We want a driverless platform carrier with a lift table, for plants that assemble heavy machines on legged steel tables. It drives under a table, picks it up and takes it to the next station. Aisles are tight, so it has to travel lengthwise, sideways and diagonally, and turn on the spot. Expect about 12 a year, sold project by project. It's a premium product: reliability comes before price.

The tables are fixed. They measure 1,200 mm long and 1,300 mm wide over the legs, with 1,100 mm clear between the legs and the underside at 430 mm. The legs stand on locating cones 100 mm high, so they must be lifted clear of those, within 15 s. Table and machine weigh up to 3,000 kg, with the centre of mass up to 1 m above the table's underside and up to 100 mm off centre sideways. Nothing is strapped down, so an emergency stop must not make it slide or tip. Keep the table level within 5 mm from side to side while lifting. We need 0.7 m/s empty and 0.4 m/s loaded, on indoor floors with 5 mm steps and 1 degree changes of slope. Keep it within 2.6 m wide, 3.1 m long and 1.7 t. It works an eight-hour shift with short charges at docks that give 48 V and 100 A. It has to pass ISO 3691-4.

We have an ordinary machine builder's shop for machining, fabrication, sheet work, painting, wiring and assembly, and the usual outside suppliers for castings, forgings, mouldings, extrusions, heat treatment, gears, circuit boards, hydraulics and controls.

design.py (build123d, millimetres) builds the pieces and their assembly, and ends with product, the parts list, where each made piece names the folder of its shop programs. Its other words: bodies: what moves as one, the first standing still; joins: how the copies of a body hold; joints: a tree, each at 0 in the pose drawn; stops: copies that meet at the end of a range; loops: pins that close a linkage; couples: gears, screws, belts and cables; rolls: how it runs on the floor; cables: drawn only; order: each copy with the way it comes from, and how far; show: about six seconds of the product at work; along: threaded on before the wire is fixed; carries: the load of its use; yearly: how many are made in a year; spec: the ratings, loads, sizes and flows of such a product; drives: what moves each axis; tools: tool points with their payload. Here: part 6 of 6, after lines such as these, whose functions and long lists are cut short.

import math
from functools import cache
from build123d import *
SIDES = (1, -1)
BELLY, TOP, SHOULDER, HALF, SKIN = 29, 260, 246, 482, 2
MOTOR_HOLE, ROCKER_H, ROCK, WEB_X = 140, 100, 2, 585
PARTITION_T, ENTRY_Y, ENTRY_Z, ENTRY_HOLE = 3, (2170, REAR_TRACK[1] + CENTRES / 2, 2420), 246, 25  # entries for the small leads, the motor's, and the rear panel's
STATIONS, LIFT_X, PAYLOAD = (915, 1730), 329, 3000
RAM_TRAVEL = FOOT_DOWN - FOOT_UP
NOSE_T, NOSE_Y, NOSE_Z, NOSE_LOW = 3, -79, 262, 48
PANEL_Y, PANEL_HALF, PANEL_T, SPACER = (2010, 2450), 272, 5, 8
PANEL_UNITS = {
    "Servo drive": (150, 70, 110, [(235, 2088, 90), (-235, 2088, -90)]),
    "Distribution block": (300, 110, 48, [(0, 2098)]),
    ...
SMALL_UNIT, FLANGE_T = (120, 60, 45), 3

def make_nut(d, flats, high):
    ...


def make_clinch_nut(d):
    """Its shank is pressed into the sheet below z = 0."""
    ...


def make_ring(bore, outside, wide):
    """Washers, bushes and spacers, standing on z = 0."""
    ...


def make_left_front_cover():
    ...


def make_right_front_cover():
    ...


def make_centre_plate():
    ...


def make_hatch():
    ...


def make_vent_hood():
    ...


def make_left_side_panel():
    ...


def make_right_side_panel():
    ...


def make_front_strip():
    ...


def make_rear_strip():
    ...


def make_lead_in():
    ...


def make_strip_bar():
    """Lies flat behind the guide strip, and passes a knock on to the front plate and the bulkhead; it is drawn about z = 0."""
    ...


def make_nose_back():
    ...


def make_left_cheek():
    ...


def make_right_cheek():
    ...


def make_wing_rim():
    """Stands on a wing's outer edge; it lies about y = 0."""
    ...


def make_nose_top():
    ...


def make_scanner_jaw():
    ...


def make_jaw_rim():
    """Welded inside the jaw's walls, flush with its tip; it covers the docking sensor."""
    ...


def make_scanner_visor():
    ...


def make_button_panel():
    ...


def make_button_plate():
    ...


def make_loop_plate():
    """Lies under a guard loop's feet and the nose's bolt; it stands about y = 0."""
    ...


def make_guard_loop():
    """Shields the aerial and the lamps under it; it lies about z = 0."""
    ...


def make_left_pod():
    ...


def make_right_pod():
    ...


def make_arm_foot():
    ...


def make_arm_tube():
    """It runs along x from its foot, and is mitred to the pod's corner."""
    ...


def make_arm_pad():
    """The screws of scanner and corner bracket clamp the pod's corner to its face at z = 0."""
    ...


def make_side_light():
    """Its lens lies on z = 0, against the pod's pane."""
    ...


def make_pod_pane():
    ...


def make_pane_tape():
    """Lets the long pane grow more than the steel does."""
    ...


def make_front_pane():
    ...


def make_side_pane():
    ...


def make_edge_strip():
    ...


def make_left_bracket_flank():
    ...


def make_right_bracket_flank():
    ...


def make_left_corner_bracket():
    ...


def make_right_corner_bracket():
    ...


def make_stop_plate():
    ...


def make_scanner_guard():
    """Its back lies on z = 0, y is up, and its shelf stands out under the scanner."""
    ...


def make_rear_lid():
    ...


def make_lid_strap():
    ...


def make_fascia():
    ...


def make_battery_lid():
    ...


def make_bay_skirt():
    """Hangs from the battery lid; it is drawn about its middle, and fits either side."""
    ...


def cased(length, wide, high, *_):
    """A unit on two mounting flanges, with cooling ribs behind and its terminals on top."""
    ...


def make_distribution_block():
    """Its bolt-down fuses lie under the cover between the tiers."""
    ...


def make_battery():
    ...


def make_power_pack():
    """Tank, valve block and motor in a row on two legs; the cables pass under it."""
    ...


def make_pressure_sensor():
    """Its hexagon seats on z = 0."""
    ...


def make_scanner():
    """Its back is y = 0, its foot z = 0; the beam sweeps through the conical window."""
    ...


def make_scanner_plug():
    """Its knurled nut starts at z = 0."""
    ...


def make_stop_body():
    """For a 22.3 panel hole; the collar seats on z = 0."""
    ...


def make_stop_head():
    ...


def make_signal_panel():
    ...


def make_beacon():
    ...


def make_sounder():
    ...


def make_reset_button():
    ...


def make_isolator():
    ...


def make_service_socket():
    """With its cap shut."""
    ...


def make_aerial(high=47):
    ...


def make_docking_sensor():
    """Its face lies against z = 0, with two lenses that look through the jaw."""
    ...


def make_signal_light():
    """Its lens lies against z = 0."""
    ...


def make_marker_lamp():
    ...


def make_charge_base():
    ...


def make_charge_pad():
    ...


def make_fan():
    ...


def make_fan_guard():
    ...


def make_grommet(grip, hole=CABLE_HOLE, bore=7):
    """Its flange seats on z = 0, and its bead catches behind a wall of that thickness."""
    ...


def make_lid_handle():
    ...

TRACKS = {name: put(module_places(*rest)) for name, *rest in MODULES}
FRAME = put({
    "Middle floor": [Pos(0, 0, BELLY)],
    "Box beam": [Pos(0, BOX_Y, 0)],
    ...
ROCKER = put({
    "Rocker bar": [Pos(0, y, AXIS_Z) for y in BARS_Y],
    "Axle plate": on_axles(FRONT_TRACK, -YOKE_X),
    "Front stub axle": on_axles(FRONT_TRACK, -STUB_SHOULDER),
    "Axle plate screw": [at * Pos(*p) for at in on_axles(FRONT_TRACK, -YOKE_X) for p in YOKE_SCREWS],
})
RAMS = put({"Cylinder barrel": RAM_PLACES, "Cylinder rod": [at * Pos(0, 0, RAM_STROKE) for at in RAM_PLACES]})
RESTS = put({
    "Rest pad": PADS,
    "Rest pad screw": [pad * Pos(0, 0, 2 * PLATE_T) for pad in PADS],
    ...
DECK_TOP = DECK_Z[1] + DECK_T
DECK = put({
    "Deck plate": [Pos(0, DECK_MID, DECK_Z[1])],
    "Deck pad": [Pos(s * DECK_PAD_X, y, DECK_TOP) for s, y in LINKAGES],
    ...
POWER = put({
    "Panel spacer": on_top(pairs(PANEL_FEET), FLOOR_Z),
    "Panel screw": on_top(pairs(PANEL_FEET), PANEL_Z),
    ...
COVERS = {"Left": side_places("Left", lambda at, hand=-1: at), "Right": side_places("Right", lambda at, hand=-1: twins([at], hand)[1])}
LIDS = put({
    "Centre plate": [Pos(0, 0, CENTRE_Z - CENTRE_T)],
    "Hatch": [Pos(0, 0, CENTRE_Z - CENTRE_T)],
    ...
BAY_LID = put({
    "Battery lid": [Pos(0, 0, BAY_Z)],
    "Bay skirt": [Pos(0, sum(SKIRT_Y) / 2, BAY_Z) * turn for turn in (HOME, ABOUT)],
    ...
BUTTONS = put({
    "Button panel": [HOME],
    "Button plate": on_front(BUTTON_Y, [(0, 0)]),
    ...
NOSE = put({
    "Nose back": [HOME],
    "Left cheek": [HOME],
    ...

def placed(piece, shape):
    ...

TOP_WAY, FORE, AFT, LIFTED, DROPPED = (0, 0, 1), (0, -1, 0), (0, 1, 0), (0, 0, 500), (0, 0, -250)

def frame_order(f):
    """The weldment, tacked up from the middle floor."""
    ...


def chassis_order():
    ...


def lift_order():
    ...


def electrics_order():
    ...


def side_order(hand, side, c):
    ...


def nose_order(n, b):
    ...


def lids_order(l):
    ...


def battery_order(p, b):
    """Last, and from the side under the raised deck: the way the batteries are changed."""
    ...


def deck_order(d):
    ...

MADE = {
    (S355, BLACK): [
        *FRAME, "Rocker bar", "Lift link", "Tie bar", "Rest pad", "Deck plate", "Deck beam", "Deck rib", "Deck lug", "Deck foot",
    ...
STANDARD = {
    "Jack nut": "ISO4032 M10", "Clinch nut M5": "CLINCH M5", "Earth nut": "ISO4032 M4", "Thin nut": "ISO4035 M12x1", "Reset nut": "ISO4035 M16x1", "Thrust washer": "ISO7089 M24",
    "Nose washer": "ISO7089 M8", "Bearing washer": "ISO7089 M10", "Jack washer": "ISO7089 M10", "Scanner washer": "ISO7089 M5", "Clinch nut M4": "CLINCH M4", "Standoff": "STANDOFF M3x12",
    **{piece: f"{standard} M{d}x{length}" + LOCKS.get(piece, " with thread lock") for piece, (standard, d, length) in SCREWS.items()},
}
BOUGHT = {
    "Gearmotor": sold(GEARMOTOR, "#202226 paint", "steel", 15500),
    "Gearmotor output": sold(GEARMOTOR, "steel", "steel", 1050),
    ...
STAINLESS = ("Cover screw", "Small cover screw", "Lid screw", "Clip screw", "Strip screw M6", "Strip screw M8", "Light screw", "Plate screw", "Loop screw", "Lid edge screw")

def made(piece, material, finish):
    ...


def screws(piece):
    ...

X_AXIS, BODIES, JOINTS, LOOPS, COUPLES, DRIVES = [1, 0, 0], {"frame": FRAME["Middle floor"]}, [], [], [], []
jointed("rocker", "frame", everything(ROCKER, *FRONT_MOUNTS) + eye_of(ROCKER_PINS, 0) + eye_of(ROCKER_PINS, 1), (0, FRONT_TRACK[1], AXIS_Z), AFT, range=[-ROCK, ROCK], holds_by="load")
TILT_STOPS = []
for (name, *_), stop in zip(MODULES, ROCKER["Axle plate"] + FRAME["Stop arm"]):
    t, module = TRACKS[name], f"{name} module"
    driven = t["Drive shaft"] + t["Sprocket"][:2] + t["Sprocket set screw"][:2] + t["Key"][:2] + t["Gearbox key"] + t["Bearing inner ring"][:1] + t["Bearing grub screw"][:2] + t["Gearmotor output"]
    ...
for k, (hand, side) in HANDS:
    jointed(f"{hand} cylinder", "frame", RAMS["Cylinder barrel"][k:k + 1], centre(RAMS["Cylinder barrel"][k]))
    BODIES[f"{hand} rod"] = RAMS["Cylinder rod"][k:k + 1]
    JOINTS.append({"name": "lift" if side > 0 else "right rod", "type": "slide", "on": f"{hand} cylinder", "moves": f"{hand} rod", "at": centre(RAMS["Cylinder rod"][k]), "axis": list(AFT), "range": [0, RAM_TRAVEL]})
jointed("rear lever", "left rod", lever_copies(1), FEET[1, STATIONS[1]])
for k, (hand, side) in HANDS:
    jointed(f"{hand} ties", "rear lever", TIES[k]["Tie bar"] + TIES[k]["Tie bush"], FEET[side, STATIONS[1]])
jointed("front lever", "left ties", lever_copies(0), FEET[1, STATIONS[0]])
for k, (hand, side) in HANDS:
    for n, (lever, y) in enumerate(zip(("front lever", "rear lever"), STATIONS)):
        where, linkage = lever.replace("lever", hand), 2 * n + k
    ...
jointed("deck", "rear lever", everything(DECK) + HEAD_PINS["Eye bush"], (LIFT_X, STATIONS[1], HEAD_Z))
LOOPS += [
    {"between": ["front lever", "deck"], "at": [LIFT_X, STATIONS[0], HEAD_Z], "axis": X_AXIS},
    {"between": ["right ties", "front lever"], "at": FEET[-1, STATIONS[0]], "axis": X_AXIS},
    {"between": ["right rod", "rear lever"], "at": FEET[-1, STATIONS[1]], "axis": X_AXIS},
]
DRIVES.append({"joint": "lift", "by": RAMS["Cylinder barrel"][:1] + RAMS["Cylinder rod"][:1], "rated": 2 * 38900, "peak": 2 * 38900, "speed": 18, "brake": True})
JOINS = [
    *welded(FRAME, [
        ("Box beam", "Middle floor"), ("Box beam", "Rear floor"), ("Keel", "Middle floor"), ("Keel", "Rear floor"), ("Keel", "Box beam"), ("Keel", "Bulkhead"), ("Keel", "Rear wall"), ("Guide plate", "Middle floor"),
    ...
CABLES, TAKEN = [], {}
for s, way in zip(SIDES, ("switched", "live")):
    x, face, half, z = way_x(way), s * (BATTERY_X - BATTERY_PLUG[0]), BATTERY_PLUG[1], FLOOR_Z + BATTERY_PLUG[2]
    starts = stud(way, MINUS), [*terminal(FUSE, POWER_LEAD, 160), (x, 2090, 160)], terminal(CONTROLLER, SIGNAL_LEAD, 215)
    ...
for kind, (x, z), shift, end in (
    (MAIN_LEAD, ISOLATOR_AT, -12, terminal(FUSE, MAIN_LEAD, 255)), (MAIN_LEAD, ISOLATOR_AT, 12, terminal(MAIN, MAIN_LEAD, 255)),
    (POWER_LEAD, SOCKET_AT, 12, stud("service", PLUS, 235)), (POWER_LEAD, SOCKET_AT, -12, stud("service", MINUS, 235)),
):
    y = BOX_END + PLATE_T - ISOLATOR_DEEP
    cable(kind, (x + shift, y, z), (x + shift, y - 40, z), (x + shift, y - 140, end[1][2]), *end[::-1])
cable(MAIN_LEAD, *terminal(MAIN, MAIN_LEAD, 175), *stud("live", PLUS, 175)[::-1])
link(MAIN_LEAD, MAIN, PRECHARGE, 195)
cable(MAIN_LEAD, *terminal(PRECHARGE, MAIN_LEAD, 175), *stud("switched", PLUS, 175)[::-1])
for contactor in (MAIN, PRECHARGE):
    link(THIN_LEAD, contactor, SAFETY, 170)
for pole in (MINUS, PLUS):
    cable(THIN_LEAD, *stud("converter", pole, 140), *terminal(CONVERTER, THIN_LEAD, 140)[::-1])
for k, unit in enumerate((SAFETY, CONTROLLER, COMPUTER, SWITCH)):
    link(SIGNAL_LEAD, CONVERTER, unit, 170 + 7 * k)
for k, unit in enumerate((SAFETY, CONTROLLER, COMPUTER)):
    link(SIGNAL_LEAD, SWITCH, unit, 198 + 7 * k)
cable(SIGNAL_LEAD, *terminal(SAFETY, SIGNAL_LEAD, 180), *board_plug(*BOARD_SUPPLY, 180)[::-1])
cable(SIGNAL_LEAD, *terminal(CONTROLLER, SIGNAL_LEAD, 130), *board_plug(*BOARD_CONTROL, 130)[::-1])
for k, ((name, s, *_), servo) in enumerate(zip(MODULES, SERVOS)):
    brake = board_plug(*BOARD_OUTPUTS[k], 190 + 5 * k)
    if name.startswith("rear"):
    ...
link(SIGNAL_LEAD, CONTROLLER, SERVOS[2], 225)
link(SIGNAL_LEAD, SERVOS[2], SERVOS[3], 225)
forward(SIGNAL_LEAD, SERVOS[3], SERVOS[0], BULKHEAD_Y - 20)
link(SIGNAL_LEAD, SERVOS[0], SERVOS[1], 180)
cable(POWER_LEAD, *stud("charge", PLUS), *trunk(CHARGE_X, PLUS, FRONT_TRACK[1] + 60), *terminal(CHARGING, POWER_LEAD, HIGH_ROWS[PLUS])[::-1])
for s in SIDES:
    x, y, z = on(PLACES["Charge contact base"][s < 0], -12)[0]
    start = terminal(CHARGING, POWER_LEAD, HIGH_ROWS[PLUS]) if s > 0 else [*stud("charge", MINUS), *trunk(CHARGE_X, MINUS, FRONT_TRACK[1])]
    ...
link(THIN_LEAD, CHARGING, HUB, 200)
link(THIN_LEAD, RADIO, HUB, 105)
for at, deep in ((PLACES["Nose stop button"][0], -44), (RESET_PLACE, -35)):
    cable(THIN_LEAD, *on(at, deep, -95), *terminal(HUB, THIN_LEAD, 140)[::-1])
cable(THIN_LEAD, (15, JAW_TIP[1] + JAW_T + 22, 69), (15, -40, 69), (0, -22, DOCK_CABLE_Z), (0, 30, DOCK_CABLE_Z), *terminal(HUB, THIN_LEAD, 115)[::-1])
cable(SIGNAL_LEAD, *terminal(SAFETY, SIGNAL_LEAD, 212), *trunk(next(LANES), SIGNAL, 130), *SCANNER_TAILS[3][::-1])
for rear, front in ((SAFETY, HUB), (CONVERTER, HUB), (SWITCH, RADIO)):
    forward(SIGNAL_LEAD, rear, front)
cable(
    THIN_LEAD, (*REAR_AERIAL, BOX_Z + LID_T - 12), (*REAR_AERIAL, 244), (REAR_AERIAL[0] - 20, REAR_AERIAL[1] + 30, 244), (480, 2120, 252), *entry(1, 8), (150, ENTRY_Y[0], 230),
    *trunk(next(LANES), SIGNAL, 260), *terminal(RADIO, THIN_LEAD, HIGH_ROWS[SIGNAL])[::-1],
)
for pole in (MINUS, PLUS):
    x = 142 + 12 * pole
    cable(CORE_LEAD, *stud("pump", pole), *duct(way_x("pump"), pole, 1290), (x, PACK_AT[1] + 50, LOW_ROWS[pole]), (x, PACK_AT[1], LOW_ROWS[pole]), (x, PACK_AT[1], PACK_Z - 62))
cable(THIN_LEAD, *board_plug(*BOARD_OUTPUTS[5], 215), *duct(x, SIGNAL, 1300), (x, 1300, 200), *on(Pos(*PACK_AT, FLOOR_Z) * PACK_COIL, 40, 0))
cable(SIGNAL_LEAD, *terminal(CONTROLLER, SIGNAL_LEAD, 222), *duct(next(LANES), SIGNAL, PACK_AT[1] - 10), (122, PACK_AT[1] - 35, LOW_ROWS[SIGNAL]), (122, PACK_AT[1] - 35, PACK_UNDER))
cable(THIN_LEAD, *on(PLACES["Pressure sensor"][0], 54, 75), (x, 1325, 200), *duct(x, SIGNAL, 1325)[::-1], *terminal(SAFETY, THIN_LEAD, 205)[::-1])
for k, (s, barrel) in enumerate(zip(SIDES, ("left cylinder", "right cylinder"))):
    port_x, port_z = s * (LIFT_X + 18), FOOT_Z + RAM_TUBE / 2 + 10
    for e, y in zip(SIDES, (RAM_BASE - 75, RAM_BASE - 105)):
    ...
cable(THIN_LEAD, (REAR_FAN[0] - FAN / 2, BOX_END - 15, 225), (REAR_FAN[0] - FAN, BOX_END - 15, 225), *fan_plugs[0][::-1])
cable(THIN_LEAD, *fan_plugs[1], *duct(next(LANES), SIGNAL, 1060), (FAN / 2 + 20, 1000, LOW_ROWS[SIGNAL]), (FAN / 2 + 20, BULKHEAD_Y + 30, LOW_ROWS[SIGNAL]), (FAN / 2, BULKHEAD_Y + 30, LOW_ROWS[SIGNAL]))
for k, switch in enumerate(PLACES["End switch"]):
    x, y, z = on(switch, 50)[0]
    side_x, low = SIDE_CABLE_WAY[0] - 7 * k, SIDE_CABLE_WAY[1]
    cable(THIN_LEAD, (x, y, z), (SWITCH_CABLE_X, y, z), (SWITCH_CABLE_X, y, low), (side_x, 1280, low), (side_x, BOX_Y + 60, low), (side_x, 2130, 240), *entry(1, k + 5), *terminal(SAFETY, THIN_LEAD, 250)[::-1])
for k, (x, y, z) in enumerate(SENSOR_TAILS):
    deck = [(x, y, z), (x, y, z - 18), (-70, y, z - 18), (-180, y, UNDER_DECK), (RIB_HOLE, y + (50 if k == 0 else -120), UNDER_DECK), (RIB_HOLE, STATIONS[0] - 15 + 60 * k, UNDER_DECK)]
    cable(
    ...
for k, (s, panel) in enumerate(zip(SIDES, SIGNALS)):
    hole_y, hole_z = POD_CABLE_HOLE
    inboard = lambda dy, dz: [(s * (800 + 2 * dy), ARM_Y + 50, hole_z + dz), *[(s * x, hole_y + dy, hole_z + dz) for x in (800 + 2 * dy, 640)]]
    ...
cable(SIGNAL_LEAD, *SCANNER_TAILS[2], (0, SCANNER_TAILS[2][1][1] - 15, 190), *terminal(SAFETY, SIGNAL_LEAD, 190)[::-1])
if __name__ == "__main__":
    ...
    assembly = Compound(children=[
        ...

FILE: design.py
        *placed("Distribution block", make_distribution_block()),  # Distribution block
        *placed("Main fuse", cased(*PANEL_UNITS["Main fuse"])),  # Main fuse
        *placed("Contactor", cased(*PANEL_UNITS["Contactor"])),  # Contactor
        *placed("Precharge contactor", cased(*PANEL_UNITS["Precharge contactor"])),  # Precharge contactor
        *placed("Converter", cased(*PANEL_UNITS["Converter"])),  # Converter
        *placed("Navigation computer", cased(*PANEL_UNITS["Navigation computer"])),  # Navigation computer
        *placed("Safety controller", cased(*PANEL_UNITS["Safety controller"])),  # Safety controller
        *placed("Network switch", cased(*PANEL_UNITS["Network switch"])),  # Network switch
        *placed("Vehicle controller", cased(*PANEL_UNITS["Vehicle controller"])),  # Vehicle controller
        *screws("Unit screw"),  # Unit screw
        *placed("Sensor hub", cased(*SMALL_UNIT)),  # Sensor hub
        *placed("Radio", cased(*SMALL_UNIT)),  # Radio
        *placed("Panel spacer", make_ring(6.4, 12, SPACER)),  # Panel spacer
        *screws("Panel screw"),  # Panel screw
        *placed("Battery", make_battery()),  # Battery
        *screws("Battery screw"),  # Battery screw
        *placed("Power pack", make_power_pack()),  # Power pack
        *screws("Power pack bolt"),  # Power pack bolt
        *placed("Pressure sensor", make_pressure_sensor()),  # Pressure sensor
        *placed("Fan", make_fan()),  # Fan
        *placed("Fan guard", make_fan_guard()),  # Fan guard
        *screws("Fan screw"),  # Fan screw
        *placed("Isolator", make_isolator()),  # Isolator
        *screws("Isolator screw"),  # Isolator screw
        *placed("Service socket", make_service_socket()),  # Service socket
        *screws("Prop screw"),  # Prop screw
        *placed("Entry grommet", make_grommet(PARTITION_T, ENTRY_HOLE, 19)),  # Entry grommet
        *placed("Left front cover", make_left_front_cover()),  # Left front cover
        *placed("Strip bar", make_strip_bar()),  # Strip bar
        *screws("Strip bar front screw"),  # Strip bar front screw
        *screws("Strip bar rear screw"),  # Strip bar rear screw
        *placed("Lead-in", make_lead_in()),  # Lead-in
        *placed("Front strip", make_front_strip()),  # Front strip
        *screws("Strip screw M6"),  # Strip screw M6
        *screws("Strip screw M8"),  # Strip screw M8
        *placed("Left side panel", make_left_side_panel()),  # Left side panel
        *placed("Rear strip", make_rear_strip()),  # Rear strip
        *screws("Small cover screw"),  # Small cover screw
        *placed("Left corner bracket", make_left_corner_bracket()),  # Left corner bracket
        *placed("Left bracket flank", make_left_bracket_flank()),  # Left bracket flank
        *placed("Front pane", make_front_pane()),  # Front pane
        *placed("Side pane", make_side_pane()),  # Side pane
        *placed("Clinch nut M5", make_clinch_nut(5)),  # Clinch nut M5
        *placed("Stop plate", make_stop_plate()),  # Stop plate
        *screws("Plate screw"),  # Plate screw
        *placed("Stop button", make_stop_body()),  # Stop button
        *placed("Stop button head", make_stop_head()),  # Stop button head
        *placed("Button nut", make_nut(22, 27, 5)),  # Button nut
        *placed("Left pod", make_left_pod()),  # Left pod
        *placed("Pane tape", make_pane_tape()),  # Pane tape
        *placed("Pod pane", make_pod_pane()),  # Pod pane
        *placed("Side light", make_side_light()),  # Side light
        *placed("Arm foot", make_arm_foot()),  # Arm foot
        *placed("Arm tube", make_arm_tube()),  # Arm tube
        *placed("Arm pad", make_arm_pad()),  # Arm pad
        *screws("Arm bolt"),  # Arm bolt
        *screws("Bracket screw"),  # Bracket screw
        *placed("Long grommet", make_grommet(2 * SKIN)),  # Long grommet
        *screws("Lid screw"),  # Lid screw
        *placed("Earth nut", make_nut(4, 7, 3.2)),  # Earth nut
        *placed("Scanner guard", make_scanner_guard()),  # Scanner guard
        *placed("Safety scanner", make_scanner()),  # Safety scanner
        *screws("Scanner screw"),  # Scanner screw
        *placed("Scanner plug", make_scanner_plug()),  # Scanner plug
        *placed("Edge strip", make_edge_strip()),  # Edge strip
        *placed("Fascia", make_fascia()),  # Fascia
        *screws("Lid bolt"),  # Lid bolt
        *placed("Right front cover", make_right_front_cover()),  # Right front cover
        *placed("Right side panel", make_right_side_panel()),  # Right side panel
        *placed("Right corner bracket", make_right_corner_bracket()),  # Right corner bracket
        *placed("Right bracket flank", make_right_bracket_flank()),  # Right bracket flank
        *placed("Right pod", make_right_pod()),  # Right pod
        *placed("Scanner washer", make_ring(5.3, 10, 1)),  # Scanner washer
        *screws("Rear scanner screw"),  # Rear scanner screw
        *placed("Signal panel", make_signal_panel()),  # Signal panel
        *placed("Beacon", make_beacon()),  # Beacon
        *placed("Sounder", make_sounder()),  # Sounder
        *placed("Centre plate", make_centre_plate()),  # Centre plate
        *placed("Hatch", make_hatch()),  # Hatch
        *placed("Vent hood", make_vent_hood()),  # Vent hood
        *placed("Rear lid", make_rear_lid()),  # Rear lid
        *screws("Lid edge screw"),  # Lid edge screw
        *screws("Centre screw"),  # Centre screw
        *placed("Remote aerial", make_aerial(30)),  # Remote aerial
        *placed("Lid strap", make_lid_strap()),  # Lid strap
        *placed("Battery lid", make_battery_lid()),  # Battery lid
        *placed("Bay skirt", make_bay_skirt()),  # Bay skirt
        *placed("Lid handle", make_lid_handle()),  # Lid handle
        *placed("Button panel", make_button_panel()),  # Button panel
        *placed("Button plate", make_button_plate()),  # Button plate
        *placed("Legend disc", make_ring(22.3, 44, 1)),  # Legend disc
        *placed("Nose stop button", make_stop_body()),  # Nose stop button
        *placed("Reset button", make_reset_button()),  # Reset button
        *placed("Reset nut", make_nut(16, 24, 8)),  # Reset nut
        *placed("Nose back", make_nose_back()),  # Nose back
        *placed("Left cheek", make_left_cheek()),  # Left cheek
        *placed("Right cheek", make_right_cheek()),  # Right cheek
        *placed("Nose top", make_nose_top()),  # Nose top
        *placed("Scanner jaw", make_scanner_jaw()),  # Scanner jaw
        *placed("Jaw rim", make_jaw_rim()),  # Jaw rim
        *placed("Wing rim", make_wing_rim()),  # Wing rim
        *placed("Scanner visor", make_scanner_visor()),  # Scanner visor
        *placed("Clinch nut M4", make_clinch_nut(4)),  # Clinch nut M4
        *placed("Signal light", make_signal_light()),  # Signal light
        *placed("Docking sensor", make_docking_sensor()),  # Docking sensor
        *screws("Light screw"),  # Light screw
        *placed("Charge contact base", make_charge_base()),  # Charge contact base
        *placed("Charge contact", make_charge_pad()),  # Charge contact
        *placed("Aerial", make_aerial()),  # Aerial
        *placed("Guard loop", make_guard_loop()),  # Guard loop
        *placed("Loop plate", make_loop_plate()),  # Loop plate
        *screws("Loop screw"),  # Loop screw
        *placed("Nose grommet", make_grommet(NOSE_T)),  # Nose grommet
        *placed("Marker lamp", make_marker_lamp()),  # Marker lamp
        *placed("Nose washer", make_ring(8.4, 16, 1.6)),  # Nose washer
        *screws("Nose bolt"),  # Nose bolt
    ])

product = {
    "name": "Omnidirectional tracked AGV with lift deck",
    "yearly": 12,
    "pieces": {
        **{piece: made(piece, material, finish) for (material, finish), pieces in MADE.items() for piece in pieces},
        **{piece: {"bought": name, **({"finish": "stainless steel"} if piece in STAINLESS else {})} for piece, name in STANDARD.items()},
        **BOUGHT,
    },
    "bodies": BODIES,
    "joints": JOINTS,
    "loops": LOOPS,
    "couples": COUPLES,
    "joins": JOINS,
    "drives": DRIVES,
    "stops": [
        *[{"joint": "rocker", "at": s * ROCK, "between": [ROCKER["Rocker bar"][0], FRAME["Spine plate"][0]]} for s in SIDES],
        *TILT_STOPS,
        {"joint": "lift", "at": 0, "between": [RAMS["Cylinder rod"][0], RAMS["Cylinder barrel"][0]]},
        {"joint": "lift", "at": RAM_TRAVEL, "between": [DECK["Deck foot"][0], RESTS["Rest pad"][0]]},
    ],
    "rolls": {"along": list(FORE), "wheels": [[f"{name} track", t["Sprocket"][0]] for name, t in TRACKS.items()]},
    "tools": [{"on": DECK["Deck plate"][0], "at": [0, sum(STATIONS) / 2, DECK_TOP], "payload_kg": PAYLOAD}],
    "carries": [{"on": DECK["Deck plate"], "newtons": 9.81 * PAYLOAD}],
    "cables": CABLES,
    "order": [
        *frame_order(FRAME), *chassis_order(), *lift_order(), *electrics_order(),
        *[s for (hand, c), side in zip(COVERS.items(), SIDES) for s in side_order(hand, side, c)],
        *lids_order(LIDS), *nose_order(NOSE, BUTTONS), *deck_order(DECK), *battery_order(POWER, BAY_LID),
    ],
    "show": [
        {"move": {"lift": RAM_TRAVEL}, "seconds": 1.5},
        {"move": {"roll": 700}, "seconds": 1.5},
        {"move": {"lift": 0}, "seconds": 1.5},
        {"light": True, "move": {"roll": 0}, "seconds": 1.5},
    ],
    # The eight hours are a shift with short charges at the dock; four fifths of one charge last six and a half.
    "spec": {"grams": 1340000, "volts": 48, "watts": 700, "run_hours": 8},
}
